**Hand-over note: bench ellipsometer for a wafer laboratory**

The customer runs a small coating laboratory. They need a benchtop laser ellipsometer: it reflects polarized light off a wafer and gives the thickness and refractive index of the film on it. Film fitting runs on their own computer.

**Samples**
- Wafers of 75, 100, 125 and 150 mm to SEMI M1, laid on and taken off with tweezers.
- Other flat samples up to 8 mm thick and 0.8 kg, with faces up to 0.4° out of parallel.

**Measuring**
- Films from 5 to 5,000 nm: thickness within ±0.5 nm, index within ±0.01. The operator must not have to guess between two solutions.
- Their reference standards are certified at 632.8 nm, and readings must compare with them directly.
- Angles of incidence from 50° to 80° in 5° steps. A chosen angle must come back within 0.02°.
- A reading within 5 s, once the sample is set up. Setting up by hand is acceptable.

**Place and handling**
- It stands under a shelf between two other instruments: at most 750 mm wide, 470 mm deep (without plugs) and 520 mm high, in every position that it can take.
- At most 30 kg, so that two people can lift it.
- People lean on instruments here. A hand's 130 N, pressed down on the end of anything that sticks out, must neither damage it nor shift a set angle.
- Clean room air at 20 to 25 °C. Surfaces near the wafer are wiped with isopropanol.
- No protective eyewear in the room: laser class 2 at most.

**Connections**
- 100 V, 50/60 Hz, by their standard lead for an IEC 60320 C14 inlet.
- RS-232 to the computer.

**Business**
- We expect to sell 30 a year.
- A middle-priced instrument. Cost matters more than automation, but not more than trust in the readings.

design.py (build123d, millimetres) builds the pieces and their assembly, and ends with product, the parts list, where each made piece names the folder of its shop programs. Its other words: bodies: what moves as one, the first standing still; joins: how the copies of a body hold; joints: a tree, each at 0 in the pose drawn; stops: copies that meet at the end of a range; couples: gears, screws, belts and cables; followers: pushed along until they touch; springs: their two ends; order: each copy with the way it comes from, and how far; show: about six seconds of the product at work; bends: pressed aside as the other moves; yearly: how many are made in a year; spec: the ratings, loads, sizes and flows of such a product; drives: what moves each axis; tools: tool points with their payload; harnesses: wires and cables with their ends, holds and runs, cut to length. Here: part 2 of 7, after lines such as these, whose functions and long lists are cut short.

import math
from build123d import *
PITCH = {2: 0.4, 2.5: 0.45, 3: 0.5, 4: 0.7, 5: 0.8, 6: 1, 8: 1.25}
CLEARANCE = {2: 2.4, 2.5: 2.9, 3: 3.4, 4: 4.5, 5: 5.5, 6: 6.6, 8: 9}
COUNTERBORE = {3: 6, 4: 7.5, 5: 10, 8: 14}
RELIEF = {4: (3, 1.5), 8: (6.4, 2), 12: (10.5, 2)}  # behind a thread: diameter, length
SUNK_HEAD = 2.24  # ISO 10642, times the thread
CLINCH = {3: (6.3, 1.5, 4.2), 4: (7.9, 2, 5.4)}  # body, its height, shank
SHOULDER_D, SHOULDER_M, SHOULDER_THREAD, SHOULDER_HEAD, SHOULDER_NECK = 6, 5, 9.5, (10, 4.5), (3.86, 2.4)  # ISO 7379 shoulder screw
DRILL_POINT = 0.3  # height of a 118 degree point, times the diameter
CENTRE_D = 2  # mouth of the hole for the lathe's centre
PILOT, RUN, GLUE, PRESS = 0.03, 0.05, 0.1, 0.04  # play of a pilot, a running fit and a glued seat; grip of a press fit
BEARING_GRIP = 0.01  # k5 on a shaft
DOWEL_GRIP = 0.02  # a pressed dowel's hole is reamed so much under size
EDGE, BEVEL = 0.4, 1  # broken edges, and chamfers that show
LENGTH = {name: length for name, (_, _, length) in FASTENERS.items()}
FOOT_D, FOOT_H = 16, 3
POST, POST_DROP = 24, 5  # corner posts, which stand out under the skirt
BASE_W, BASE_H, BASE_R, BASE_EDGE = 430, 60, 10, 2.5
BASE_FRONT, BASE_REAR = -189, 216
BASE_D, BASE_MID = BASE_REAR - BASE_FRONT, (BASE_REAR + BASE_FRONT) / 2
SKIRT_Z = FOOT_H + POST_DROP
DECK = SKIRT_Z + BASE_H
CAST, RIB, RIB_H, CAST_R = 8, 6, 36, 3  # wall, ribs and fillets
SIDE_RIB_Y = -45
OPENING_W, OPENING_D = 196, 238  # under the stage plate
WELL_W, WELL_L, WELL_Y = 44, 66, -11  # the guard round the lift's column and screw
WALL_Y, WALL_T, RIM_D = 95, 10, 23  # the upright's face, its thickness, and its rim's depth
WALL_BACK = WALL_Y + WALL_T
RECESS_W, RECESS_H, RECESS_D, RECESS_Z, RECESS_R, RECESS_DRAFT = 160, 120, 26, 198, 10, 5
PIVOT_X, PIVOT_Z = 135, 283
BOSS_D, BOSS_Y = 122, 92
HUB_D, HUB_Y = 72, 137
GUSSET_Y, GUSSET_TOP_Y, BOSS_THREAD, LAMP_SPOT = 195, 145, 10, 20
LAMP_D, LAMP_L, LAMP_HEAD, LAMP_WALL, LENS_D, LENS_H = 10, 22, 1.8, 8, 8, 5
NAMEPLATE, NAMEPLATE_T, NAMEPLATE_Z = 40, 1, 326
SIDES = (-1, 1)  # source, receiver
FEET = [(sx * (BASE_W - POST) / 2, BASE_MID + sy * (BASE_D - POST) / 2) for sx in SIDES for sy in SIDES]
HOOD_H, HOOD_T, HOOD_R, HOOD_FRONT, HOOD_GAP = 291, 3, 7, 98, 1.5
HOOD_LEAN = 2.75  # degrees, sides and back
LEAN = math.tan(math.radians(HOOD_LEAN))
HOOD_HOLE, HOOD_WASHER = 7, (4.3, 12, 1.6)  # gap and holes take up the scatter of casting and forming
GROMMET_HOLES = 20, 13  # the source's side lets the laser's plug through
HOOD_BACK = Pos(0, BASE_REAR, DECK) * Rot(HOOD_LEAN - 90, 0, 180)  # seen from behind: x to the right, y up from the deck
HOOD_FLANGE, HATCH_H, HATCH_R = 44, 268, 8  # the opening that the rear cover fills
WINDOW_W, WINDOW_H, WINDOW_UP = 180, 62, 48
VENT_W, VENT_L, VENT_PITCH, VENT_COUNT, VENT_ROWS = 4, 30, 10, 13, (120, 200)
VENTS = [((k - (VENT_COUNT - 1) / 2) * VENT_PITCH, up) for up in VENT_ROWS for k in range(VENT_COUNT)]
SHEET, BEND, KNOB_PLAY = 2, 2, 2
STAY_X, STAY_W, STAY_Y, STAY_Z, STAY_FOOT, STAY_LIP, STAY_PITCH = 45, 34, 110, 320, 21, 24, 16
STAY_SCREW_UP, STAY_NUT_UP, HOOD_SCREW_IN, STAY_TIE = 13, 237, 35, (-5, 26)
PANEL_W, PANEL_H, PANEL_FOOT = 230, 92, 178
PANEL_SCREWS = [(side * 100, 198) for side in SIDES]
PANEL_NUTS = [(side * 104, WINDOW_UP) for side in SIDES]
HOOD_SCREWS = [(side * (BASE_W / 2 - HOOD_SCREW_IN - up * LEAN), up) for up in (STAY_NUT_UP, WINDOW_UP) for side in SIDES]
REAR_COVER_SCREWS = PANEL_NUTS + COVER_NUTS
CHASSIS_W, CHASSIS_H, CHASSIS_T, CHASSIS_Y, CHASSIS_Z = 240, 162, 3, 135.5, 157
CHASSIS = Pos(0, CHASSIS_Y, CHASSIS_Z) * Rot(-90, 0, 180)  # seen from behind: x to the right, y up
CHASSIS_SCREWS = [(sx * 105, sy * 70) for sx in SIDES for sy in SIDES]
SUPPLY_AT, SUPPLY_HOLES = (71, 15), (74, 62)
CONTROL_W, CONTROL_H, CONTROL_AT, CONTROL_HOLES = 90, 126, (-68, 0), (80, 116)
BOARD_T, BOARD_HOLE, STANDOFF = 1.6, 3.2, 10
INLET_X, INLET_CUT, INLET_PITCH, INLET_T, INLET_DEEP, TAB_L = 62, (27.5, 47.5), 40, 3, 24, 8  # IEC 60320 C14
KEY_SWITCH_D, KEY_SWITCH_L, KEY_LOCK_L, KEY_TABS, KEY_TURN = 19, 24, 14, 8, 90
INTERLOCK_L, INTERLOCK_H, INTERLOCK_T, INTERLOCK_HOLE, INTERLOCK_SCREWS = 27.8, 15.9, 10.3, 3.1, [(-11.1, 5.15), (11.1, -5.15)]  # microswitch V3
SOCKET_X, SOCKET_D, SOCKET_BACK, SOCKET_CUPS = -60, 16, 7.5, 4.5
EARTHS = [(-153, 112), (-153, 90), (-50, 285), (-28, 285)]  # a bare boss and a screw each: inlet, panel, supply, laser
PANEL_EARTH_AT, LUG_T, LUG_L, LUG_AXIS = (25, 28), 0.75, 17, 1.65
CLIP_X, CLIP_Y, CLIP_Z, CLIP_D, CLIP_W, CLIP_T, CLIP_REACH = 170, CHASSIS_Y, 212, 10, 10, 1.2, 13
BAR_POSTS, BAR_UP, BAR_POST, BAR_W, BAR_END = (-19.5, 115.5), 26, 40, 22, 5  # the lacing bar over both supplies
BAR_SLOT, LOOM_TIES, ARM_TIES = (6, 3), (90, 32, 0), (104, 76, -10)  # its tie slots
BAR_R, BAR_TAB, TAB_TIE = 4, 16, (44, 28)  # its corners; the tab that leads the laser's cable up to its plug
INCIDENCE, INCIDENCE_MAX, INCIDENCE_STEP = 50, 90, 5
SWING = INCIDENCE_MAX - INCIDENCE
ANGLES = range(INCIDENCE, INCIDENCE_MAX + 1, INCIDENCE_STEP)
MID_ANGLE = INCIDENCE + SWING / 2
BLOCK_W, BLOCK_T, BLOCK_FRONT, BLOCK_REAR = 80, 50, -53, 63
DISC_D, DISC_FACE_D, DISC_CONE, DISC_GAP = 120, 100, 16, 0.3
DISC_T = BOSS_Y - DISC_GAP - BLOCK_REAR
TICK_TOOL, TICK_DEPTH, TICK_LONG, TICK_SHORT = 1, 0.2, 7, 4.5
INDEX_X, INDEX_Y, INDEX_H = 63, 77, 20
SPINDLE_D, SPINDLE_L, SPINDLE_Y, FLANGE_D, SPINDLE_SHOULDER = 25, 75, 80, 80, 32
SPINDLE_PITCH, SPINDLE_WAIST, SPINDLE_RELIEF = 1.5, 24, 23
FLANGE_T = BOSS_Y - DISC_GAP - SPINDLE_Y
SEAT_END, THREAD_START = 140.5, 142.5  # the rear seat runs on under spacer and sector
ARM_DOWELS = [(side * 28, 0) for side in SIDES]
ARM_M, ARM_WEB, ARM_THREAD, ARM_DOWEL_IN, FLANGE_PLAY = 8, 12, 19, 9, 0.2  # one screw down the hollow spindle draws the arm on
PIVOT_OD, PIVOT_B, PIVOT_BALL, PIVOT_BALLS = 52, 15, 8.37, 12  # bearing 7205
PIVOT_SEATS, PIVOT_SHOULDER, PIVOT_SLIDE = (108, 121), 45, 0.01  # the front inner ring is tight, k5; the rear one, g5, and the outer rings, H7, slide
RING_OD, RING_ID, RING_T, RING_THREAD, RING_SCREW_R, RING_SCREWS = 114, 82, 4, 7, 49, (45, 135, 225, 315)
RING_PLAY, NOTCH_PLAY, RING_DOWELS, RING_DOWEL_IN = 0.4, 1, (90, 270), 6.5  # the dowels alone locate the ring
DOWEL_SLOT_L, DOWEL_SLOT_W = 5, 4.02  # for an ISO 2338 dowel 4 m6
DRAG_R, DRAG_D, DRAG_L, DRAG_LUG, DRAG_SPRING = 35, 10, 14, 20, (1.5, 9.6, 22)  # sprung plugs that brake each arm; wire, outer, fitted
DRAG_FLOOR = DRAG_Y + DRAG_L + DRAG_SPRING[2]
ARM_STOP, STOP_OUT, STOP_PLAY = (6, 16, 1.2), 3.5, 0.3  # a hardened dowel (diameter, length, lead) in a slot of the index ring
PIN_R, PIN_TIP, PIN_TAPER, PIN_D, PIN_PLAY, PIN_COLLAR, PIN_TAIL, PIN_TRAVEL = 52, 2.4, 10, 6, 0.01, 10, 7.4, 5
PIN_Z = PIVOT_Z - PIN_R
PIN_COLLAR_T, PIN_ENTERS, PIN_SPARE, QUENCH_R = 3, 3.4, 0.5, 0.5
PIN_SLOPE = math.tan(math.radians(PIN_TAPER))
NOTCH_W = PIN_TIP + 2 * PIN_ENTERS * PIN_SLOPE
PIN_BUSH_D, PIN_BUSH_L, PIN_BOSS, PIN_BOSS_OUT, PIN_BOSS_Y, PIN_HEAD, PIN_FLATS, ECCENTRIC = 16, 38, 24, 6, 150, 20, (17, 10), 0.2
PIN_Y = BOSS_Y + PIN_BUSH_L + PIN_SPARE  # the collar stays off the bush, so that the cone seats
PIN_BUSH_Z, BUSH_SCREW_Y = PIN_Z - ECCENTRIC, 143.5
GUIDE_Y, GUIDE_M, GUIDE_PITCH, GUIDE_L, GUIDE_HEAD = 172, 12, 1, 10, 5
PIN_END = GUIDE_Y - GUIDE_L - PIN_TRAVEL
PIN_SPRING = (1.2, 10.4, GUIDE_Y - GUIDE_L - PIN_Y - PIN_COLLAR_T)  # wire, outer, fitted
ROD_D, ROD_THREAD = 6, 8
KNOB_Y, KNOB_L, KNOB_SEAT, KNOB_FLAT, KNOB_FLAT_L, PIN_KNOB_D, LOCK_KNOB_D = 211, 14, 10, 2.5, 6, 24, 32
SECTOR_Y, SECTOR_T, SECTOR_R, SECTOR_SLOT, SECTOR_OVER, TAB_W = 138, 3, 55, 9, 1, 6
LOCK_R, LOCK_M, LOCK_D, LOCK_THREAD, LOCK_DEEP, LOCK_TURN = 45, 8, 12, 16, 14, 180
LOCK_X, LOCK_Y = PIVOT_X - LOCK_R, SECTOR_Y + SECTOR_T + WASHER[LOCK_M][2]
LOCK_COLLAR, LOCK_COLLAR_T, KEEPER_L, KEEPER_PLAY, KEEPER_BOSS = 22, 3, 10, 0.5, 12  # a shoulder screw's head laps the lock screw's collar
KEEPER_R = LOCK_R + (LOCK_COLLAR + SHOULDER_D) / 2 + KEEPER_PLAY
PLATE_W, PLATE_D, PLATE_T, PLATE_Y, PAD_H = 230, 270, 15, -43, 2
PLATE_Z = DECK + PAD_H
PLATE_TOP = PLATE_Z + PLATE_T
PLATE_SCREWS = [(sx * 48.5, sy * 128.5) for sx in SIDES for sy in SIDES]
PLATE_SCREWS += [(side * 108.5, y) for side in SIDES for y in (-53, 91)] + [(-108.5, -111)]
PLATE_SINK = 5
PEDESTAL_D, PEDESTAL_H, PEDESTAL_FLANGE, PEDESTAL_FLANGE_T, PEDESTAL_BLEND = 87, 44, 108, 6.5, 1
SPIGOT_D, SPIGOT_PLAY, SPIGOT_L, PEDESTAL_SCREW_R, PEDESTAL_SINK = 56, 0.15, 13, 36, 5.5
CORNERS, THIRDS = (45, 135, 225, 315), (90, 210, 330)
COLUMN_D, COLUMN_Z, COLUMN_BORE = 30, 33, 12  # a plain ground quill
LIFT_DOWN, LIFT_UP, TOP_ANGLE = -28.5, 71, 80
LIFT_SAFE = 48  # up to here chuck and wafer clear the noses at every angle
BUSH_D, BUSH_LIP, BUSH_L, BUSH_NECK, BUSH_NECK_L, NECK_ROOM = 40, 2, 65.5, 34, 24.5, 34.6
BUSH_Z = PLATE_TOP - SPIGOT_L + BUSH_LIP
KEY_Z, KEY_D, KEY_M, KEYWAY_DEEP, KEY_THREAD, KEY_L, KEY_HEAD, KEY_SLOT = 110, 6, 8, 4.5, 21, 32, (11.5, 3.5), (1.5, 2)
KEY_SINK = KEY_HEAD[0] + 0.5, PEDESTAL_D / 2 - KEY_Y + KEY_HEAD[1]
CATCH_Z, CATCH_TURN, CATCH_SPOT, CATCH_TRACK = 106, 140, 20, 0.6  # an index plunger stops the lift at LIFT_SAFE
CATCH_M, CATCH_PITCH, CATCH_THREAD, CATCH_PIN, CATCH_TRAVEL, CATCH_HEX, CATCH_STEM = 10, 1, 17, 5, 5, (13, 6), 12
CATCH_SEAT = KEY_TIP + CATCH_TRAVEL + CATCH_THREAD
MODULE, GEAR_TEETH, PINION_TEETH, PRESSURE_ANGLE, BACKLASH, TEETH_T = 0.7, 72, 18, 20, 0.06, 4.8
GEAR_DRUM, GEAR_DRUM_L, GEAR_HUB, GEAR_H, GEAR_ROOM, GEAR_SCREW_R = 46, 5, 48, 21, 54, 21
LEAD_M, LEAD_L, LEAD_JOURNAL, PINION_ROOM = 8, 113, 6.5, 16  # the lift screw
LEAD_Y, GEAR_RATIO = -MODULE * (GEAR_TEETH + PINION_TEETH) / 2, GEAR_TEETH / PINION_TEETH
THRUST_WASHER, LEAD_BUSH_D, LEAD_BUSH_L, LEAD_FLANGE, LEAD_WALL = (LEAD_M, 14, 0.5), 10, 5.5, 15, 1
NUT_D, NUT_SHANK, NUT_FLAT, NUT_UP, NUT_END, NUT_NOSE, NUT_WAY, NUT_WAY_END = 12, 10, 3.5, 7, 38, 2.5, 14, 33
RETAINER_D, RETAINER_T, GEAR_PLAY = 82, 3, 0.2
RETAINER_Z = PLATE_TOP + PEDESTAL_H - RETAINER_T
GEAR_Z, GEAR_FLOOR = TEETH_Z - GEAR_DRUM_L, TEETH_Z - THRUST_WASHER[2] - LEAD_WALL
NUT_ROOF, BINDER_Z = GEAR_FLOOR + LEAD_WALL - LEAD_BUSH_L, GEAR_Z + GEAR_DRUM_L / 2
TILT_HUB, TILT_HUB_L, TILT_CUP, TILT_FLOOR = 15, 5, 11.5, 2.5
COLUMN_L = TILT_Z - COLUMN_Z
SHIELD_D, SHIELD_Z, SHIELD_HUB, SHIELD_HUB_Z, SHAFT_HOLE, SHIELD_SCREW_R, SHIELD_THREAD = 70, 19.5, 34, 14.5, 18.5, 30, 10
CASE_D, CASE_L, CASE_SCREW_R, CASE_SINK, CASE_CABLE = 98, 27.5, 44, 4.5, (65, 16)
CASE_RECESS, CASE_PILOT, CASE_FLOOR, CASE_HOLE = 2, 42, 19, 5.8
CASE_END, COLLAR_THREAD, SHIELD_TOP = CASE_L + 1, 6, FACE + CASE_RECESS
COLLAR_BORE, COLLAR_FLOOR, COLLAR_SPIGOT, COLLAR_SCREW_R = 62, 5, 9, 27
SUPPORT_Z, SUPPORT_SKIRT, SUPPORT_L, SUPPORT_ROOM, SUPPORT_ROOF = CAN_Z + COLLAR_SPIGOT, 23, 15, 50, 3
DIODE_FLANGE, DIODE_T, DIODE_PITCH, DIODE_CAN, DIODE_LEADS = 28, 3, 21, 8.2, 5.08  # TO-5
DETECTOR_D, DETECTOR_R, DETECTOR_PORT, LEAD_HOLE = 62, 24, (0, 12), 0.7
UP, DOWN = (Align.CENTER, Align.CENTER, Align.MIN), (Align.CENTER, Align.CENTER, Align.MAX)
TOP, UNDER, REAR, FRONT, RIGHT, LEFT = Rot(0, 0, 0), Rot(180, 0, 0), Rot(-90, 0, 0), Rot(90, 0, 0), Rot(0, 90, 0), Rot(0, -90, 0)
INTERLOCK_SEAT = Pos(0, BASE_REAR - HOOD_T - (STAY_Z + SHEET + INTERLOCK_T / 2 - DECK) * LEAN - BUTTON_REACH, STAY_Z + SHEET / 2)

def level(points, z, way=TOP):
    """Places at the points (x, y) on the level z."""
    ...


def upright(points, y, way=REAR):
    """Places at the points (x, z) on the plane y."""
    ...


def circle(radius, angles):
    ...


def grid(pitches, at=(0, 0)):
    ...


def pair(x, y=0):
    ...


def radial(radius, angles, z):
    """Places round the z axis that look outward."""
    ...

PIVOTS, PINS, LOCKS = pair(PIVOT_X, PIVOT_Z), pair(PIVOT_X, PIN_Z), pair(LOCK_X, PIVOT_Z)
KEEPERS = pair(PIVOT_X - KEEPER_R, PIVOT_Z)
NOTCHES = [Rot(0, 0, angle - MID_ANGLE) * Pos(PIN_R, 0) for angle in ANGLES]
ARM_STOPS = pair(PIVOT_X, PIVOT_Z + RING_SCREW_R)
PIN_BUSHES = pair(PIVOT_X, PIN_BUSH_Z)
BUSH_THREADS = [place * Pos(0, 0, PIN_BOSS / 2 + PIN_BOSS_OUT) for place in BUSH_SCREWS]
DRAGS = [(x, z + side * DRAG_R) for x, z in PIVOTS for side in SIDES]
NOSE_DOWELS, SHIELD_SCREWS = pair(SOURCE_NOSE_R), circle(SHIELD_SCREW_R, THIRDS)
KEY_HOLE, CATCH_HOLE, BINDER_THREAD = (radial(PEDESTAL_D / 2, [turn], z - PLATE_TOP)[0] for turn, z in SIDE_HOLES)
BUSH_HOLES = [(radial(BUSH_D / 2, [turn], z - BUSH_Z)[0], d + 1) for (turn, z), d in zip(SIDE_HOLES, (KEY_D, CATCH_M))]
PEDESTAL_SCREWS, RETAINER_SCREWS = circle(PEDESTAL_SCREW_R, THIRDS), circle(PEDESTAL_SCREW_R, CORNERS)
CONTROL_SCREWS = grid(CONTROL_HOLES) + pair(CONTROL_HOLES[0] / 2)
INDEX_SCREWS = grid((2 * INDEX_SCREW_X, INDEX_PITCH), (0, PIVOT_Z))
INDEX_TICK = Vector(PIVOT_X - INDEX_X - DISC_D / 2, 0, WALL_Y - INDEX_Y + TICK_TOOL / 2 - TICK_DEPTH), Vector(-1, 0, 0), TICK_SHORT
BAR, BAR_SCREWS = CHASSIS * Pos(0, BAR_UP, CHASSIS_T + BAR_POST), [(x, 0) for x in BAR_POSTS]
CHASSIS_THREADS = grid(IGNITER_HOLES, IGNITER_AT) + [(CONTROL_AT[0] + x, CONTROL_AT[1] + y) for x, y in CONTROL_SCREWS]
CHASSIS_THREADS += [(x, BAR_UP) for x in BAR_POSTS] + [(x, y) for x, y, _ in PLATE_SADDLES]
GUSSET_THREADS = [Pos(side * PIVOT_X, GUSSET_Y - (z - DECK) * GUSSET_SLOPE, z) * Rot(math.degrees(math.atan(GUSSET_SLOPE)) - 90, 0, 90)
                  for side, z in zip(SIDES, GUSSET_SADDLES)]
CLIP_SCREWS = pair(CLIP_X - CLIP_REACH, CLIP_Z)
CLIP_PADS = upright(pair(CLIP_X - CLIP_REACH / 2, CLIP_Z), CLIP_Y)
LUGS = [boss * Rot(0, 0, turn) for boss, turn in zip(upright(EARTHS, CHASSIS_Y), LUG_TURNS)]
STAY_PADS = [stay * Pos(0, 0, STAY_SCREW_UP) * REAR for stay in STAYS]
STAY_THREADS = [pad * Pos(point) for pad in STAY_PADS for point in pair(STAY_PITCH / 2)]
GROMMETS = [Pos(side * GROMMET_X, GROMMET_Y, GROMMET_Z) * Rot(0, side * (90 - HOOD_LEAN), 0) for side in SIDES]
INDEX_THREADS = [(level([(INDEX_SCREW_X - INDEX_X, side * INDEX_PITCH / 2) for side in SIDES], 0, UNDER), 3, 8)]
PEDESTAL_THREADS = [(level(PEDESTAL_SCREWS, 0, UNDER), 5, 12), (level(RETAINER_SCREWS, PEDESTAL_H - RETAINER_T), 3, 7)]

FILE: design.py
CASE_THREADS = [(level(circle(COLLAR_SCREW_R, CORNERS), CASE_L), 3, COLLAR_THREAD), (level(SHIELD_SCREWS, CASE_RECESS, UNDER), 3, SHIELD_THREAD)]
SUPPORT_THREADS = [(level(circle(DETECTOR_R, CORNERS), SUPPORT_L), 3, 7), (level(pair(DIODE_PITCH / 2), SUPPORT_L), 2.5, 6)]


# ---------------------------------------------------------------- sketches and holes
def outline(*points):
    """Half section of a turned piece through the points (diameter, z)."""
    with BuildSketch(Plane.XZ) as section:
        with BuildLine():
            Polyline(*[(d / 2, z) for d, z in points], close=True)
        make_face()
    return section.sketch


def steps(start, *stages, bore=0):
    """Half section of a stepped round that begins at z = start; a stage is (diameter, z of its end)."""
    points = [(bore, start)]
    for d, end in stages:
        points += [(d, points[-1][1]), (d, end)]
    return outline(*points, (bore, points[-1][1]))


def folded(plane, thickness, radius, *points):
    """Section of a bent sheet whose middle runs through the points."""
    with BuildSketch(plane) as section:
        with BuildLine():
            FilletPolyline(*points, radius=radius + thickness / 2)
        trace(line_width=thickness)
    return section.sketch


def rims(part, *which):
    """The circular edges (diameter, z) about the z axis."""
    circles = part.edges().filter_by(GeomType.CIRCLE)
    return [e for e in circles for d, z in which if abs(2 * e.radius - d) < 0.001 and (e.arc_center - Vector(0, 0, z)).length < 0.001]


def bore(d, depth):
    Cylinder(d / 2, depth, align=DOWN, mode=Mode.SUBTRACT)


def drill(d, depth):
    point = Solid.make_cone(d / 2, 0, DRILL_POINT * d, Plane((0, 0, -depth), z_dir=(0, 0, -1)))
    add(Solid.make_cylinder(d / 2, depth, Plane((0, 0, 0), z_dir=(0, 0, -1))).fuse(point), mode=Mode.SUBTRACT)


def centre_hole():
    Cone(0, CENTRE_D / 2, CENTRE_D * math.cos(math.radians(30)), align=DOWN, mode=Mode.SUBTRACT)


def tap(m, depth):
    """Blind thread; the core hole goes two pitches further."""
    bore(m, depth)
    drill(m - PITCH[m], depth + 2 * PITCH[m])


def tap_all(threads):
    for places, m, depth in threads:
        with Locations(places):
            tap(m, depth)


def gear_outline(teeth):
    """Involute spur teeth; one stands on the x axis."""
    pitch = MODULE * teeth / 2
    base, root, tip = pitch * math.cos(math.radians(PRESSURE_ANGLE)), pitch - 1.25 * MODULE, pitch + MODULE

    def involute(radius):
        angle = math.acos(min(1, base / radius))
        return math.tan(angle) - angle

    def flank(radius, side):
        half = (math.pi * MODULE / 2 - BACKLASH) / (2 * pitch) + involute(pitch) - involute(radius)
        return radius * math.cos(half), side * radius * math.sin(half)

    with BuildSketch() as tooth:
        with BuildLine():
            right, left = [Spline(*[flank(root + (tip - root) * k / 6, side) for k in range(7)]) for side in SIDES]
            ThreePointArc(right @ 1, (tip, 0), left @ 1)
            Polyline(left @ 0, (root - MODULE, 0), right @ 0)
        make_face()
    with BuildSketch() as gear:
        Circle(root)
        with PolarLocations(0, teeth):
            add(tooth.sketch)
    return gear.sketch


def counterbore(m, sink, depth):
    bore(CLEARANCE[m], depth)
    bore(COUNTERBORE[m], sink)


def countersink(m, depth, sunk=0):
    mouth, hole = SUNK_HEAD * m / 2 + sunk + EDGE, CLEARANCE[m] / 2
    down = Plane((0, 0, EDGE), z_dir=(0, 0, -1))
    add(Solid.make_cone(mouth, hole, mouth - hole, down).fuse(Solid.make_cylinder(hole, depth + EDGE, down)), mode=Mode.SUBTRACT)


def tick_ends(start, heading, length):
    return start - heading * TICK_TOOL, start + heading * length


def tick(start, heading, length):
    """A line as a ball-nosed engraver cuts it; start lies on the path of the ball's centre."""
    path = Plane(start, z_dir=heading)
    line = Solid.make_cylinder(TICK_TOOL / 2, length + TICK_TOOL, path.offset(-TICK_TOOL))
    add(line.fuse(Solid.make_sphere(TICK_TOOL / 2, path.offset(length), 0, 90)), mode=Mode.SUBTRACT)


# ================================================================ frame and hood
def upright_outline(inset):
    """The upright seen from the front, so far inside the hood."""
    half, top = BASE_W / 2 - HOOD_T - inset, HOOD_H - HOOD_T - inset
    with BuildSketch(Plane.XZ) as face:
        Polygon((-half, DECK), (half, DECK), (half - top * LEAN, DECK + top), (top * LEAN - half, DECK + top), align=None)
        fillet(face.vertices().group_by(Axis.Y)[-1], HOOD_R - HOOD_T)
    return face.sketch

def frame_casting(stock):
    """Base and upright in one, with so much stock on the faces that are machined."""
    back = Plane.XZ.offset(-WALL_BACK)
    with BuildPart() as frame:
        with BuildSketch(Plane.XY.offset(FOOT_H)), Locations((0, BASE_MID)):
            RectangleRounded(BASE_W, BASE_D, BASE_R)
        extrude(amount=DECK - FOOT_H)
        fillet(frame.edges().group_by(Axis.Z)[-1], BASE_EDGE)
        with BuildSketch(Plane.XY.offset(FOOT_H)), Locations((0, BASE_MID)):
            Rectangle(BASE_W, BASE_D - 2 * POST)
            Rectangle(BASE_W - 2 * POST, BASE_D)
        extrude(amount=POST_DROP, mode=Mode.SUBTRACT)
        fillet(frame.edges().group_by(Axis.Z)[0], BASE_EDGE)

        # Rooms between skirt and ribs
        with BuildSketch(Plane.XY.offset(SKIRT_Z)) as room:
            with Locations((0, BASE_MID)):
                Rectangle(BASE_W - 2 * CAST, BASE_D - 2 * CAST)
            with Locations(FEET):
                Rectangle(POST + 2 * CAST_R, POST + 2 * CAST_R, mode=Mode.SUBTRACT)
            fillet(room.vertices(), 2 * CAST_R)
        extrude(amount=BASE_H - CAST, mode=Mode.SUBTRACT)
        fillet(frame.edges().filter_by_position(Axis.Z, DECK - CAST - 0.1, DECK - CAST + 0.1), CAST_R)
        with BuildSketch(Plane.XY.offset(DECK - CAST)):
            with Locations(pair(PIVOT_X, BASE_MID)):
                Rectangle(RIB, BASE_D - CAST)
            with Locations((0, WALL_Y + WALL_T / 2)):
                Rectangle(BASE_W - CAST, RIB)
            with Locations(pair((PIVOT_X + (BASE_W - CAST) / 2) / 2, SIDE_RIB_Y)):
                Rectangle((BASE_W - CAST) / 2 - PIVOT_X, RIB)
        extrude(amount=-RIB_H)

        # Pad and opening for the stage
        with BuildSketch(Plane.XY.offset(DECK)), Locations((0, PLATE_Y)):
            RectangleRounded(PLATE_W - 2, PLATE_D - 2, CAST_R)
        extrude(amount=PAD_H + stock)
        with BuildSketch(Plane.XY.offset(DECK - CAST)), Locations((0, PLATE_Y)):
            RectangleRounded(OPENING_W, OPENING_D, 15)
        extrude(amount=CAST + PAD_H + stock, mode=Mode.SUBTRACT)

        # Well round the lift, as deep as the posts; its ribs are skids, on which a bench's edge rides under column and screw
        for plane, near, far, half in ((Plane.XZ.offset(-WELL_Y), -PIVOT_X, PIVOT_X, WELL_W / 2 + RIB),
                                       (Plane.YZ.shift_origin((0, WELL_Y)), BASE_FRONT + CAST / 2 - WELL_Y, WALL_Y + WALL_T / 2 - WELL_Y, WELL_L / 2 + RIB)):
            top, under = DECK - CAST, DECK - CAST - RIB_H
            with BuildSketch(plane):
                Polygon((near, top), (near, under), (-half, FOOT_H), (half, FOOT_H), (far, under), (far, top), align=None)
            extrude(amount=RIB / 2, both=True)
        for wall, mode in ((RIB, Mode.ADD), (0, Mode.SUBTRACT)):
            with BuildSketch(Plane.XY.offset(FOOT_H)), Locations((0, WELL_Y)):
                SlotOverall(WELL_L + 2 * wall, WELL_W + 2 * wall, rotation=90)
            extrude(amount=DECK - CAST - FOOT_H, mode=mode)

        # Upright with its rim, rounded at its edge and blended into the deck
        extrude(Pos(0, WALL_Y) * upright_outline(HOOD_GAP), RIM_D, dir=(0, 1, 0))
        fillet(frame.edges().filter_by_position(Axis.Y, WALL_Y - 0.1, WALL_Y + 0.1).filter_by_position(Axis.Z, PLATE_TOP, DECK + HOOD_H), BASE_EDGE)
        extrude(Pos(0, WALL_BACK) * upright_outline(HOOD_GAP + CAST), RIM_D, dir=(0, 1, 0), mode=Mode.SUBTRACT)
        with BuildSketch(Plane.YZ), Locations((WALL_Y - CAST_R, DECK + CAST_R)):
            Rectangle(CAST_R, CAST_R, align=(Align.MIN, Align.MAX))
            Circle(CAST_R, mode=Mode.SUBTRACT)
        extrude(amount=BASE_W / 2 - HOOD_T - HOOD_GAP - CAST_R, both=True)

        # Recess behind the chuck
        with BuildSketch(back), Locations((0, RECESS_Z)):
            RectangleRounded(RECESS_W + 2 * CAST, RECESS_H + 2 * CAST, RECESS_R + CAST)
        extrude(amount=WALL_T - RECESS_D - CAST)
        bulge = WALL_Y + RECESS_D + CAST
        fillet(frame.edges().filter_by_position(Axis.Y, bulge - 0.1, bulge + 0.1), RECESS_R)
        with BuildSketch(Plane.ZX.offset(WALL_Y)), Locations((RECESS_Z, 0)):
            RectangleRounded(RECESS_H, RECESS_W, RECESS_R)
        extrude(amount=RECESS_D, taper=RECESS_DRAFT, mode=Mode.SUBTRACT)
        for y, radius in ((WALL_Y + RECESS_D, 7), (WALL_Y, CAST_R)):
            edges = frame.edges().filter_by_position(Axis.Y, y - 0.1, y + 0.1).filter_by_position(Axis.X, -RECESS_W, RECESS_W)
            fillet(edges.filter_by_position(Axis.Z, RECESS_Z - RECESS_H, RECESS_Z + RECESS_H), radius)

        # Bosses under the pivot discs
        with BuildSketch(back), Locations(PIVOTS):
            Circle(BOSS_D / 2 + CAST_R)
        extrude(amount=WALL_BACK - BOSS_Y)
        with Locations(upright(PIVOTS, BOSS_Y - 0.1)):
            Torus(BOSS_D / 2 + CAST_R + 0.1, CAST_R, mode=Mode.SUBTRACT)
        with Locations(upright(PIVOTS, WALL_Y, FRONT)):
            Cylinder(BOSS_D / 2, WALL_Y - BOSS_Y + stock, align=UP)

        # Hubs with lugs for index pin, drag plugs, lock screw and its keeper, and gussets
        with BuildSketch(back):
            with Locations(PIVOTS):
                Circle(HUB_D / 2)
            with Locations(pair(PIVOT_X - LOCK_R / 2, PIVOT_Z)):
                SlotCenterToCenter(LOCK_R, 22)
            with Locations(pair(PIVOT_X, PIVOT_Z - PIN_R / 2)):
                SlotCenterToCenter(PIN_R, DRAG_LUG, rotation=90)
            with Locations(PIVOTS):
                SlotCenterToCenter(2 * DRAG_R, DRAG_LUG, rotation=90)
        extrude(amount=WALL_BACK - HUB_Y)
        with Locations(upright(LOCKS, HUB_Y)):
            Cylinder(10, SECTOR_Y - HUB_Y + stock, align=UP)
        with BuildSketch(back), Locations(pair(PIVOT_X - (LOCK_R + KEEPER_R) / 2, PIVOT_Z)):
            SlotCenterToCenter(KEEPER_R - LOCK_R, KEEPER_BOSS)
        extrude(amount=WALL_BACK - SECTOR_Y - stock)
        with BuildSketch(back), Locations(pair(PIVOT_X + PIN_BOSS_OUT / 2, PIN_BUSH_Z)):
            SlotCenterToCenter(PIN_BOSS_OUT, PIN_BOSS)
        extrude(amount=WALL_BACK - PIN_BOSS_Y - stock)
        with BuildSketch(*[Plane.YZ.offset(side * PIVOT_X) for side in SIDES]):
            Polygon((WALL_BACK, DECK), (GUSSET_Y, DECK), (GUSSET_TOP_Y, PIN_Z), (WALL_BACK, PIN_Z), align=None)
        extrude(amount=CAST / 2, both=True)

        # Bosses for mounting plate, hood stays, cable clips and earth
        with Locations([CHASSIS * place for place in level(CHASSIS_SCREWS, stock)] + upright(EARTHS, CHASSIS_Y + stock)):
            Cylinder(7, CHASSIS_Y - WALL_BACK + stock, align=DOWN)
        for pads, length in ((STAY_PADS, STAY_PITCH), (CLIP_PADS, CLIP_REACH)):
            for x, y, z in (pad.position for pad in pads):
                with BuildSketch(back), Locations((x, z)):
                    SlotCenterToCenter(length, 14)
                extrude(amount=WALL_BACK - y - stock)
    return frame.part


def make_frame():
    with BuildPart() as frame:
        add(frame_casting(0))
        boss_rims = frame.edges().filter_by_position(Axis.Y, BOSS_Y - 0.1, BOSS_Y + 0.1).filter_by_position(Axis.Z, PLATE_TOP, DECK + HOOD_H)
        chamfer(boss_rims, EDGE)
        # Bearing seats and holes
        with Locations(upright(PIVOTS, HUB_Y)):
            bore(PIVOT_SHOULDER, HUB_Y - BOSS_Y)
            bore(PIVOT_OD, HUB_Y - PIVOT_SEATS[1])
        with Locations(upright(PIVOTS, BOSS_Y, FRONT)):
            bore(PIVOT_OD, PIVOT_SEATS[0] - BOSS_Y)
        with Locations(upright(PIN_BUSHES, PIN_BOSS_Y)):
            bore(PIN_BUSH_D, PIN_BOSS_Y - BOSS_Y)
        with Locations(BUSH_THREADS):
            bore(6, PIN_BOSS / 2 + PIN_BOSS_OUT)
        with Locations(upright(DRAGS, BOSS_Y, FRONT)):
            bore(DRAG_D, DRAG_FLOOR - BOSS_Y)
        with Locations(upright(LOCKS, SECTOR_Y)):
            tap(LOCK_M, LOCK_DEEP)
        with Locations(upright(KEEPERS, SECTOR_Y)):
            tap(SHOULDER_M, SHOULDER_THREAD + 1.5)
        with Locations(upright(ARM_STOPS, WALL_BACK)):
            bore(ARM_STOP[0] - DOWEL_GRIP, WALL_BACK - BOSS_Y)
        with Locations(upright(INDEX_SCREWS, WALL_BACK)):
            bore(CLEARANCE[3], WALL_T)
        with Locations(upright([(0, PIVOT_Z)], WALL_BACK)):
            bore(LAMP_D + 0.2, WALL_T)
            bore(LAMP_SPOT, WALL_T - LAMP_WALL)
        with Locations((0, PLATE_Y)), Locations(level(PLATE_SCREWS, PLATE_Z)):
            bore(4, PAD_H + CAST)
        with Locations(level(PANEL_SCREWS, DECK)):
            bore(4, CAST + CAST_R)
        with Locations([CHASSIS * place for place in level(CHASSIS_SCREWS, 0)] + LUGS + STAY_THREADS + upright(CLIP_SCREWS, CLIP_Y)):
            tap(4, BOSS_THREAD)
        with Locations(GUSSET_THREADS):
            tap(3, LENGTH["Tie mount screw"])
    return frame.part


def hood_body(inset):
    """The hood's shape before trimming; at an inset of one wall, the forming tool."""
    with BuildPart() as body:
        with BuildSketch(), Locations((0, BASE_REAR - HOOD_FRONT - inset)):
            Rectangle(BASE_W - 2 * inset, BASE_REAR - HOOD_FRONT + 40 - 2 * inset, align=(Align.CENTER, Align.MAX))
        extrude(amount=HOOD_H - inset, taper=HOOD_LEAN)
        fillet(body.edges().filter_by_position(Axis.Z, 1, HOOD_H + 1), HOOD_R - inset)
    return body.part


def hatch_outline(inset, bottom):
    """The opening in the hood's back, which runs down to the deck; so far inside it."""
    half, top = BASE_W / 2 - HOOD_FLANGE - inset, HATCH_H - inset
    with BuildSketch() as face:
        Polygon(*[(side * (half - up * LEAN), up) for side in SIDES for up in (bottom, top)[::side]], align=None)
        fillet(face.vertices().group_by(Axis.Y)[-1], HATCH_R - inset)
    return face.sketch


def make_hood():
    """The arms' cables run through its sides, so it stays on: all inside is reached by the rear cover."""
    own = Pos(0, -HOOD_FRONT, -DECK)
    with BuildPart() as hood:
        add(hood_body(0))
        add(hood_body(HOOD_T), mode=Mode.SUBTRACT)
        split(bisect_by=Plane.XZ, keep=Keep.BOTTOM)
        for place, d in zip(GROMMETS, GROMMET_HOLES):
            with Locations(own * place):
                Hole(d / 2, 2 * HOOD_T)
        # Opening and holes in the back
        with BuildSketch(Plane(own * HOOD_BACK)):
            add(hatch_outline(0, -HATCH_R))
            with Locations(HOOD_SCREWS):
                Circle(HOOD_HOLE / 2)
        extrude(amount=2 * HOOD_T, both=True, mode=Mode.SUBTRACT)
    return hood.part


def rear_cover_blank():
    with BuildSketch() as blank:
        add(hatch_outline(HOOD_GAP, HOOD_GAP))
        with Locations((0, WINDOW_UP)):
            RectangleRounded(WINDOW_W, WINDOW_H, 5, mode=Mode.SUBTRACT)
        with Locations(VENTS):
            SlotOverall(VENT_L, VENT_W, rotation=90, mode=Mode.SUBTRACT)
        with Locations(REAR_COVER_SCREWS):
            Circle(CLEARANCE[4] / 2, mode=Mode.SUBTRACT)
        for points, d in ((PINS, PIN_KNOB_D), (LOCKS, LOCK_KNOB_D)):
            with Locations([(x, (z - DECK) * math.hypot(1, LEAN)) for x, z in points]):
                Circle((d + KNOB_PLAY) / 2, mode=Mode.SUBTRACT)
    return blank.sketch


def make_rear_cover():
    """It lies flush in the hood's back, and comes off over the knobs."""
    with BuildPart() as cover:
        extrude(rear_cover_blank(), HOOD_T)
    return cover.part


def inside_hood(z):
    """The point (y, z) in the middle of a sheet that lies against the hood's back."""
    return BASE_REAR - (z - DECK) * LEAN - (HOOD_T + SHEET / 2) * math.hypot(1, LEAN), z


STAY_LINE = [(STAY_Y + SHEET / 2, STAY_Z + STAY_FOOT), (STAY_Y + SHEET / 2, STAY_Z), inside_hood(STAY_Z), inside_hood(STAY_Z - STAY_LIP)]
PANEL_LINE = [(PANEL_FOOT, DECK + SHEET / 2), inside_hood(DECK + SHEET / 2), inside_hood(DECK + PANEL_H)]


def tie_bridge(x, y):
    """Two slots for a cable tie round wires that run along y."""
    with BuildSketch() as slots, Locations((x, y)), Locations(pair(BAR_SLOT[1])):
        SlotOverall(*BAR_SLOT, rotation=90)
    return slots.sketch


def make_hood_stay():
    own = Pos(0, -STAY_Y, -STAY_Z)
    with BuildPart() as stay:
        extrude(own * folded(Plane.YZ, SHEET, BEND, *STAY_LINE), STAY_W / 2, both=True)
        with Locations(upright(pair(STAY_PITCH / 2, STAY_SCREW_UP), SHEET)):
            bore(CLEARANCE[4], SHEET)
        with Locations(own * HOOD_BACK * Pos(0, STAY_NUT_UP)):
            bore(CLINCH[4][2], 2 * HOOD_T)
        with Locations(own * INTERLOCK_SEAT), Locations(INTERLOCK_SCREWS):
            bore(CLEARANCE[3], SHEET)
        extrude(tie_bridge(*STAY_TIE), SHEET, both=True, mode=Mode.SUBTRACT)
    return stay.part


def panel_openings():
    with BuildSketch() as openings:
        with Locations((INLET_X, WINDOW_UP)):
            RectangleRounded(*INLET_CUT, 2)
            with Locations(pair(INLET_PITCH / 2)):
                Circle(CLINCH[3][2] / 2)
        for x, d in ((0, KEY_SWITCH_D), (SOCKET_X, SOCKET_D)):
            with Locations((x, WINDOW_UP)):
                Circle(d / 2 + 0.1)
        with Locations(PANEL_NUTS):
            Circle(CLINCH[4][2] / 2)
        with Locations(PANEL_EARTH_AT):
            Circle(CLEARANCE[4] / 2)
    return openings.sketch


def make_connector_panel():
    own = Pos(0, -BASE_REAR, -DECK)
    with BuildPart() as panel:
        extrude(own * folded(Plane.YZ, SHEET, BEND, *PANEL_LINE), PANEL_W / 2, both=True)
        with Locations([own * place for place in level(PANEL_SCREWS, DECK + SHEET)]):
            bore(CLEARANCE[4], SHEET)
        extrude(own * HOOD_BACK * panel_openings(), -2 * HOOD_T, mode=Mode.SUBTRACT)
    return panel.part


def chassis_outline(tapped):
    """The mounting plate, with its tapped holes at that diameter."""
    with BuildSketch() as face:
        RectangleRounded(CHASSIS_W, CHASSIS_H, 4)
        for points, d in ((CHASSIS_SCREWS, CLEARANCE[4]), (grid(SUPPLY_HOLES[::-1], SUPPLY_AT), CLEARANCE[3]), (CHASSIS_THREADS, tapped)):
            with Locations(points):
                Circle(d / 2, mode=Mode.SUBTRACT)
    return face.sketch


def make_mounting_plate():
    with BuildPart() as plate:
        extrude(chassis_outline(3), CHASSIS_T)
    return plate.part


def lacing_bar_blank():
    with BuildSketch() as blank:
        with Locations((sum(BAR_POSTS) / 2, 0)):
            Rectangle(BAR_POSTS[1] - BAR_POSTS[0] + 2 * BAR_END, BAR_W)
        with Locations((TAB_TIE[0], 0)):
            Rectangle(BAR_TAB, TAB_TIE[1] + BAR_TAB / 2, align=(Align.CENTER, Align.MIN))
        fillet(blank.vertices(), BAR_R)
        with Locations(BAR_SCREWS):
            Circle(CLEARANCE[3] / 2, mode=Mode.SUBTRACT)
        with Locations([(x, 0) for x in LOOM_TIES + ARM_TIES]):
            SlotOverall(*BAR_SLOT, mode=Mode.SUBTRACT)
        add(tie_bridge(*TAB_TIE), mode=Mode.SUBTRACT)
    return blank.sketch


def make_lacing_bar():
    """It carries the source arm's cables on its back and the 24 V loom on its front, clear of the mains and of the supply's vents."""
    with BuildPart() as bar:
        extrude(lacing_bar_blank(), SHEET)
    return bar.part


def make_control_board():
    with BuildPart() as board:
        with BuildSketch():
            RectangleRounded(CONTROL_W, CONTROL_H, 2)
            with Locations(CONTROL_SCREWS):
                Circle(BOARD_HOLE / 2, mode=Mode.SUBTRACT)
        extrude(amount=BOARD_T)
    return board.part


def make_nameplate():
    with BuildPart() as plate:
        with BuildSketch():
            RectangleRounded(NAMEPLATE, NAMEPLATE, 1)
        extrude(amount=NAMEPLATE_T)
    return plate.part


# ================================================================ pivots
def make_index_block():
    """Its hollow side, toward +x, follows the disc's rim."""
    reach, high = PIVOT_X - INDEX_X, WALL_Y - INDEX_Y
    with BuildPart() as block:
        Box(INDEX_H, INDEX_H, high, align=(Align.MIN, Align.CENTER, Align.MIN))
        with Locations((reach, 0)):
            Cylinder(DISC_D / 2 + DISC_GAP, high, align=UP, mode=Mode.SUBTRACT)
            Cylinder(BOSS_D / 2 + CAST_R + 0.5, WALL_Y - BOSS_Y + 0.5, align=UP, mode=Mode.SUBTRACT)
        tap_all(INDEX_THREADS)
        tick(*INDEX_TICK)
    return block.part


def disc_ticks(side):
    """The scale of incidence, on the cone."""
    slope = Vector((DISC_FACE_D - DISC_D) / 2, 0, -DISC_CONE).normalized()
    start = Vector(DISC_D / 2, 0, DISC_CONE) + Vector(-slope.Z, 0, slope.X) * (TICK_TOOL / 2 - TICK_DEPTH)
    turns = {angle: 90 + side * (90 - angle) for angle in ANGLES}
    return [(start.rotate(Axis.Z, turn), slope.rotate(Axis.Z, turn), TICK_SHORT if angle % 10 else TICK_LONG) for angle, turn in turns.items()]


def make_source_disc():
    with BuildPart() as disc:
        revolve(outline((0, 0), (DISC_FACE_D, 0), (DISC_D, DISC_CONE), (DISC_D, DISC_T), (0, DISC_T)))
        revolve(steps(SPINDLE_Y - BLOCK_REAR, (FLANGE_D, DISC_T - RING_T), (RING_OD, DISC_T)), mode=Mode.SUBTRACT)
        chamfer(rims(disc, (DISC_D, DISC_T), (FLANGE_D, DISC_T - RING_T)), EDGE)
        Hole(CLEARANCE[ARM_M] / 2)
        with Locations(level(ARM_DOWELS, DISC_T)):
            bore(5, DISC_T)
        with Locations(Pos(0, 0, DISC_T - RING_T) * Rot(0, 0, 90 + MID_ANGLE)):
            with Locations(circle(RING_SCREW_R, RING_SCREWS)):
                tap(3, RING_THREAD)
            with Locations(circle(RING_SCREW_R, RING_DOWELS)):
                drill(4 - DOWEL_GRIP, RING_DOWEL_IN + 1)
        for line in disc_ticks(SIDES[0]):
            tick(*line)
    return disc.part


def make_receiver_disc():
    with BuildPart() as disc:
        mirror(make_source_disc(), Plane.YZ)
    return disc.part


def spindle_blank(stock):
    """The spindle as turned, with so much stock on the bearing seats."""
    front, rear, end, start = (y - SPINDLE_Y for y in (*PIVOT_SEATS, SEAT_END, THREAD_START))
    with BuildPart() as spindle:
        seats = [(SPINDLE_D + BEARING_GRIP + stock, front + 2), (SPINDLE_WAIST, rear - 2), (SPINDLE_D - PIVOT_SLIDE + stock, end), (SPINDLE_RELIEF, start)]
        revolve(steps(0, (FLANGE_D - FLANGE_PLAY, FLANGE_T), (SPINDLE_SHOULDER, front - PIVOT_B), *seats, (SPINDLE_D, SPINDLE_L)))
        chamfer(rims(spindle, (FLANGE_D - FLANGE_PLAY, 0), (SPINDLE_D, SPINDLE_L)), 1)
        with Locations((0, 0, SPINDLE_L)):
            counterbore(ARM_M, SPINDLE_L - ARM_WEB, SPINDLE_L)
    return spindle.part


def make_spindle():
    with BuildPart() as spindle:
        add(spindle_blank(0))
        with Locations(level(ARM_DOWELS, FLANGE_T)):
            bore(5, FLANGE_T)
        with BuildSketch(Plane.XZ.offset(-SPINDLE_D / 2)), Locations((0, SPINDLE_L)):  # keyway for the sector's tab
            SlotCenterToCenter(2 * (SPINDLE_Y + SPINDLE_L - SECTOR_Y), TAB_W, rotation=90)
        extrude(amount=TAB_W / 2, mode=Mode.SUBTRACT)
    return spindle.part


def stop_slot():
    with BuildSketch() as slot:
        with BuildLine(mode=Mode.PRIVATE):
            arc = CenterArc((0, 0), RING_SCREW_R, 180 - SWING / 2, SWING)
        SlotArc(arc, ARM_STOP[0] + STOP_PLAY)
    return slot.sketch


def dowel_slot():
    """One dowel centres the index ring; the other stands in this radial slot and only keeps it from turning."""
    with BuildSketch() as slot, Locations(Rot(0, 0, RING_DOWELS[1]) * Pos(RING_SCREW_R, 0)):
        SlotOverall(DOWEL_SLOT_L, DOWEL_SLOT_W)
    return slot.sketch


def make_index_ring():
    """The index pin's cone seats on both flanks of a tapered radial notch, which fixes the angle only; the ends of the slot stop the arm."""
    with BuildPart() as ring:
        revolve(steps(0, (RING_OD - RING_PLAY, RING_T), bore=RING_ID))
        extrude(stop_slot(), RING_T, both=True, mode=Mode.SUBTRACT)
        with BuildSketch(Plane((0, 0, RING_T), (1, 0, 0), (0, 0, -1))), Locations(NOTCHES):
            SlotCenterToCenter(NOTCH_PLAY, NOTCH_W)
        extrude(amount=RING_T, taper=PIN_TAPER, mode=Mode.SUBTRACT)
        with Locations(level(circle(RING_SCREW_R, RING_SCREWS), RING_T)):
            countersink(3, RING_T)
        with Locations(circle(RING_SCREW_R, RING_DOWELS[:1])):
            Hole(4 / 2)
        extrude(dowel_slot(), RING_T, mode=Mode.SUBTRACT)
    return ring.part


def make_bearing_sleeve():
    """Lapped to its pair of bearings, it sets their light preload, however hard the nut clamps the sector."""
    with BuildPart() as sleeve:
        revolve(steps(0, (SPINDLE_SHOULDER, PIVOT_SEATS[1] - PIVOT_SEATS[0]), bore=SPINDLE_D + 0.1))
    return sleeve.part


def make_drag_plug():
    """Two press on each spindle's flange, and hold the arm wherever it is let go."""
    with BuildPart() as plug:
        Cylinder(DRAG_D / 2 - RUN, DRAG_L, align=UP)
        chamfer(plug.edges().filter_by(GeomType.CIRCLE), 0.6)
    return plug.part


def make_drag_spring():
    return coil_spring(*DRAG_SPRING)


def make_pivot_spacer():
    """Matched to its bearings at assembly, so that the lock sector just slides on its boss."""
    with BuildPart() as spacer:
        revolve(steps(0, (SPINDLE_SHOULDER, SECTOR_Y - PIVOT_SEATS[1] - PIVOT_B), bore=SPINDLE_D + 0.1))
    return spacer.part


def make_lock_sector():
    """Its tab places it, and the spindle nut, at 60 N m, clamps it fast. The lock screw clamps it to the hub; the slot runs on past the arm's stops."""
    with BuildPart() as sector:
        with BuildSketch() as blank:
            with BuildLine(mode=Mode.PRIVATE):
                arc = CenterArc((0, 0), LOCK_R, INCIDENCE - SECTOR_OVER, SWING + 2 * SECTOR_OVER)
            SlotArc(arc, 2 * (SECTOR_R - LOCK_R))
            for angle in (INCIDENCE, MID_ANGLE, INCIDENCE_MAX):
                Rectangle(LOCK_R, 2 * (SECTOR_R - LOCK_R), angle, align=(Align.MIN, Align.CENTER))
            Circle(20)
            SlotArc(arc, SECTOR_SLOT, mode=Mode.SUBTRACT)
            Circle(SPINDLE_D / 2 + 0.15, mode=Mode.SUBTRACT)
            with Locations((0, SPINDLE_D / 2 + 0.3)):
                Rectangle(TAB_W - 0.2, TAB_W)
        extrude(amount=SECTOR_T)
    return sector.part


def make_lock_screw():
    """Its collar meets the keeper within two turns, so that neither it nor its washer can come out."""
    body, (neck, relief) = KNOB_Y - LOCK_Y, RELIEF[LOCK_M]
    with BuildPart() as screw:
        revolve(steps(-LOCK_THREAD, (LOCK_M, -relief), (neck, 0), (LOCK_COLLAR, LOCK_COLLAR_T), (LOCK_D, body), (ROD_D - PILOT, body + KNOB_SEAT)))
        chamfer(rims(screw, (LOCK_M, -LOCK_THREAD), (ROD_D - PILOT, body + KNOB_SEAT)), 0.7)
        with Locations((0, 0, body + KNOB_SEAT)):
            centre_hole()
        with Locations((ROD_D / 2, 0, body + KNOB_SEAT / 2)):
            Box(ROD_D - 2 * KNOB_FLAT, ROD_D, KNOB_FLAT_L, mode=Mode.SUBTRACT)
    return screw.part

def make_lock_knob():
    with BuildPart() as knob:
        revolve(steps(0, (LOCK_KNOB_D, KNOB_L), bore=ROD_D))
        chamfer(rims(knob, (LOCK_KNOB_D, 0), (LOCK_KNOB_D, KNOB_L)), 1)
        with PolarLocations(LOCK_KNOB_D / 2 + 2.5, 6, 30):
            Cylinder(4.5, KNOB_L, align=UP, mode=Mode.SUBTRACT)
        with Locations(radial(LOCK_KNOB_D / 2, [0], KNOB_SEAT / 2)):
            bore(4, LOCK_KNOB_D / 2)
    return knob.part


def make_pin_bush():
    """Its shank is eccentric: turned by its flats, it trims the arm's zero on the straight-through beam; a set screw then locks it."""
    shank, end, (across, flats) = PIN_BOSS_Y - BOSS_Y, GUIDE_Y - BOSS_Y, PIN_FLATS
    with BuildPart() as bush:
        with Locations((0, ECCENTRIC)):
            Cylinder((PIN_BUSH_D - PILOT) / 2, shank, align=UP)
        revolve(outline((0, 0), (PIN_BUSH_D - 2 * BEVEL, 0), (PIN_BUSH_D + 2 * (shank - BEVEL), shank), (0, shank)), mode=Mode.INTERSECT)
        revolve(steps(shank, (PIN_HEAD, end)))
        with Locations(level(pair((across + PIN_HEAD) / 2), end)):
            Box(PIN_HEAD, PIN_HEAD, flats, align=DOWN, mode=Mode.SUBTRACT)
        revolve(steps(0, (PIN_D, PIN_BUSH_L), (GUIDE_M - GUIDE_PITCH, end - GUIDE_L - 2), (GUIDE_M, end)), mode=Mode.SUBTRACT)
    return bush.part


def pin_nose(stock):
    """Cone and shank of the index pin as (diameter, z), with so much stock."""
    tip, shank = BOSS_Y - DISC_GAP - PIN_ENTERS - PIN_Y, PIN_D - PIN_PLAY
    return [(PIN_TIP + stock, tip), (shank + stock, tip + (shank - PIN_TIP) / 2 / PIN_SLOPE), (shank + stock, 0)]


def make_index_pin():
    """Its cone is too slender for the arm's load to push it out."""
    nose, end = pin_nose(0), PIN_END - PIN_Y
    with BuildPart() as pin:
        revolve(outline((0, nose[0][1]), *nose, (0, 0)))
        revolve(steps(0, (PIN_COLLAR, PIN_COLLAR_T), (PIN_TAIL, end)))
        fillet(rims(pin, nose[-1]), QUENCH_R)
        with Locations((0, 0, end)):
            tap(4, ROD_THREAD + 1)
    return pin.part


def make_pin_guide():
    neck, relief = RELIEF[GUIDE_M]
    with BuildPart() as guide:
        with BuildSketch():
            RegularPolygon(17 / 2, 6, major_radius=False)
        extrude(amount=GUIDE_HEAD)
        revolve(steps(-GUIDE_L, (GUIDE_M, -relief), (neck, 0)))
        chamfer(rims(guide, (GUIDE_M, -GUIDE_L)), 0.7)
        Hole(ROD_D / 2)
    return guide.part


def make_pull_rod():
    body, (neck, relief) = KNOB_Y - PIN_END, RELIEF[4]
    with BuildPart() as rod:
        revolve(steps(-ROD_THREAD, (4, -relief), (neck, 0), (ROD_D - 2 * RUN, body), (neck, body + relief), (4, body + ROD_THREAD)))
        chamfer(rims(rod, (4, -ROD_THREAD), (4, body + ROD_THREAD)), 0.5)
    return rod.part


def make_pin_knob():
    with BuildPart() as knob:
        revolve(outline((0, 0), (10, 0), (10, 5), (PIN_KNOB_D, 9), (PIN_KNOB_D, KNOB_L), (0, KNOB_L)))
        chamfer(rims(knob, (PIN_KNOB_D, KNOB_L)), 1)
        with Locations(UNDER):
            tap(4, ROD_THREAD + 1)
    return knob.part


def coil_spring(wire, outer, fitted):
    with BuildPart() as spring:
        revolve(steps(0, (outer, fitted), bore=outer - 2 * wire))
    return spring.part


def make_pin_spring():
    """Its 36 N draw the arm into the notch with 3.4 N m or more, against 2.8 at most of drag and weight."""
    return coil_spring(*PIN_SPRING)


# ================================================================ stage
def nut_way():
    """The lift's nut rises in it, in front of the column."""
    with BuildSketch() as slot, Locations((0, -NUT_WAY_END / 2)):
        SlotCenterToCenter(NUT_WAY_END, NUT_WAY, rotation=90)
    return slot.sketch


def make_stage_plate():
    with BuildPart() as plate:
        Box(PLATE_W, PLATE_D, PLATE_T, align=UP)
        chamfer(plate.edges().filter_by(Axis.Z), EDGE)
        chamfer(plate.edges().group_by(Axis.Z)[0], EDGE)
        with Locations(level(PLATE_SCREWS, PLATE_T)):
            counterbore(4, PLATE_SINK, PLATE_T)
        chamfer(plate.edges().group_by(Axis.Z)[-1], EDGE)
        with Locations((0, -PLATE_Y)):
            Hole(SPIGOT_D / 2)
            with Locations(level(PEDESTAL_SCREWS, 0, UNDER)):
                counterbore(5, PEDESTAL_SINK, PLATE_T)
        extrude(Pos(0, -PLATE_Y) * nut_way(), PLATE_T, mode=Mode.SUBTRACT)
    return plate.part


def make_pedestal():
    seat, floor, top = (z - PLATE_TOP for z in (GEAR_Z, GEAR_FLOOR, RETAINER_Z))
    with BuildPart() as pedestal:
        revolve(steps(-SPIGOT_L, (SPIGOT_D - SPIGOT_PLAY, 0), (PEDESTAL_FLANGE, PEDESTAL_FLANGE_T), (PEDESTAL_D, PEDESTAL_H)))
        room = steps(-SPIGOT_L, (COLUMN_D + 2, BUSH_LIP - SPIGOT_L), (BUSH_D, seat), (GEAR_DRUM, floor), (GEAR_ROOM, top), (RETAINER_D, PEDESTAL_H))
        revolve(room, mode=Mode.SUBTRACT)
        chamfer(rims(pedestal, (SPIGOT_D - SPIGOT_PLAY, -SPIGOT_L), (PEDESTAL_D, PEDESTAL_H), (BUSH_D, seat)), EDGE)
        chamfer(rims(pedestal, (PEDESTAL_FLANGE, PEDESTAL_FLANGE_T)), BEVEL)
        fillet(rims(pedestal, (PEDESTAL_D, PEDESTAL_FLANGE_T)), PEDESTAL_BLEND)
        tap_all(PEDESTAL_THREADS)
        # Room for the lift screw and its nut
        extrude(Pos(0, 0, -SPIGOT_L) * nut_way(), NUT_ROOF - PLATE_TOP + SPIGOT_L, mode=Mode.SUBTRACT)
        with Locations((0, LEAD_Y, top)):
            bore(PINION_ROOM, top - floor)
            bore(LEAD_BUSH_D, RETAINER_Z - NUT_ROOF)
        # Threads for key, height lock and catch; the catch's counterbore takes a 13 mm socket
        with Locations(KEY_HOLE):
            bore(*KEY_SINK)
        with Locations(KEY_HOLE, BINDER_THREAD):
            bore(KEY_M, PEDESTAL_D / 2)
        with Locations(CATCH_HOLE):
            bore(CATCH_SPOT, PEDESTAL_D / 2 - CATCH_SEAT)
            bore(CATCH_M, PEDESTAL_D / 2)
    return pedestal.part


def bush_slot():
    with BuildSketch(Plane.XZ.offset(BUSH_D / 2)) as slot, Locations((0, (COLUMN_Z + NUT_UP + LIFT_UP - BUSH_Z) / 2)):
        SlotCenterToCenter(COLUMN_Z + NUT_UP + LIFT_UP - BUSH_Z, NUT_D + 1, rotation=90)
    return slot.sketch


def bush_blank(stock):
    """With so much stock in the bore."""
    inner = COLUMN_D - stock
    with BuildPart() as bush:
        revolve(steps(0, (BUSH_D - PILOT, BUSH_L - BUSH_NECK_L), (BUSH_NECK, BUSH_L), bore=inner))
        chamfer(rims(bush, (BUSH_D - PILOT, 0), (inner, 0), (inner, BUSH_L)), EDGE)
    return bush.part


def make_guide_bush():
    """Its neck carries the guide up through gear and height ring. It is bonded in; key and catch pass it in wide holes."""
    with BuildPart() as bush:
        add(bush_blank(0))
        extrude(bush_slot(), -BUSH_D / 4, mode=Mode.SUBTRACT)
        for place, d in BUSH_HOLES:
            with Locations(place):
                bore(d, BUSH_D / 4)
    return bush.part


def column_slot(turn, low, high):
    """A slot along the column, on the side at that angle; its ends have their centres at these levels."""
    side = Plane(Rot(0, 0, turn - 90) * Plane.XZ.offset(-COLUMN_D / 2).location)
    with BuildSketch(side) as slot, Locations((0, (low + high) / 2)):
        SlotCenterToCenter(high - low, KEY_D, rotation=90)
    return slot.sketch


CATCH_END = CATCH_Z - COLUMN_Z - LIFT_SAFE + (KEY_D - CATCH_PIN) / 2
COLUMN_SLOTS = {  # angle, ends and depth
    "the keyway": (90, KEY_Z - COLUMN_Z - LIFT_UP, KEY_Z - COLUMN_Z - LIFT_DOWN, KEYWAY_DEEP),
    "the catch's slot": (CATCH_TURN, CATCH_END, CATCH_Z - COLUMN_Z - LIFT_DOWN, KEYWAY_DEEP),
    "the catch's track": (CATCH_TURN, 0, CATCH_END + KEY_D, CATCH_TRACK),
}


def column_blank(stock):
    """With so much stock on the outside."""
    outer = COLUMN_D - PILOT + stock
    with BuildPart() as column:
        revolve(steps(0, (outer, COLUMN_L), bore=COLUMN_BORE))
        with Locations((0, 0, COLUMN_L)):
            bore(TILT_HUB, TILT_HUB_L + 1)
        chamfer(rims(column, (outer, 0), (outer, COLUMN_L)), EDGE + stock / 2)
        chamfer(rims(column, (TILT_HUB, COLUMN_L)), EDGE)
    return column.part
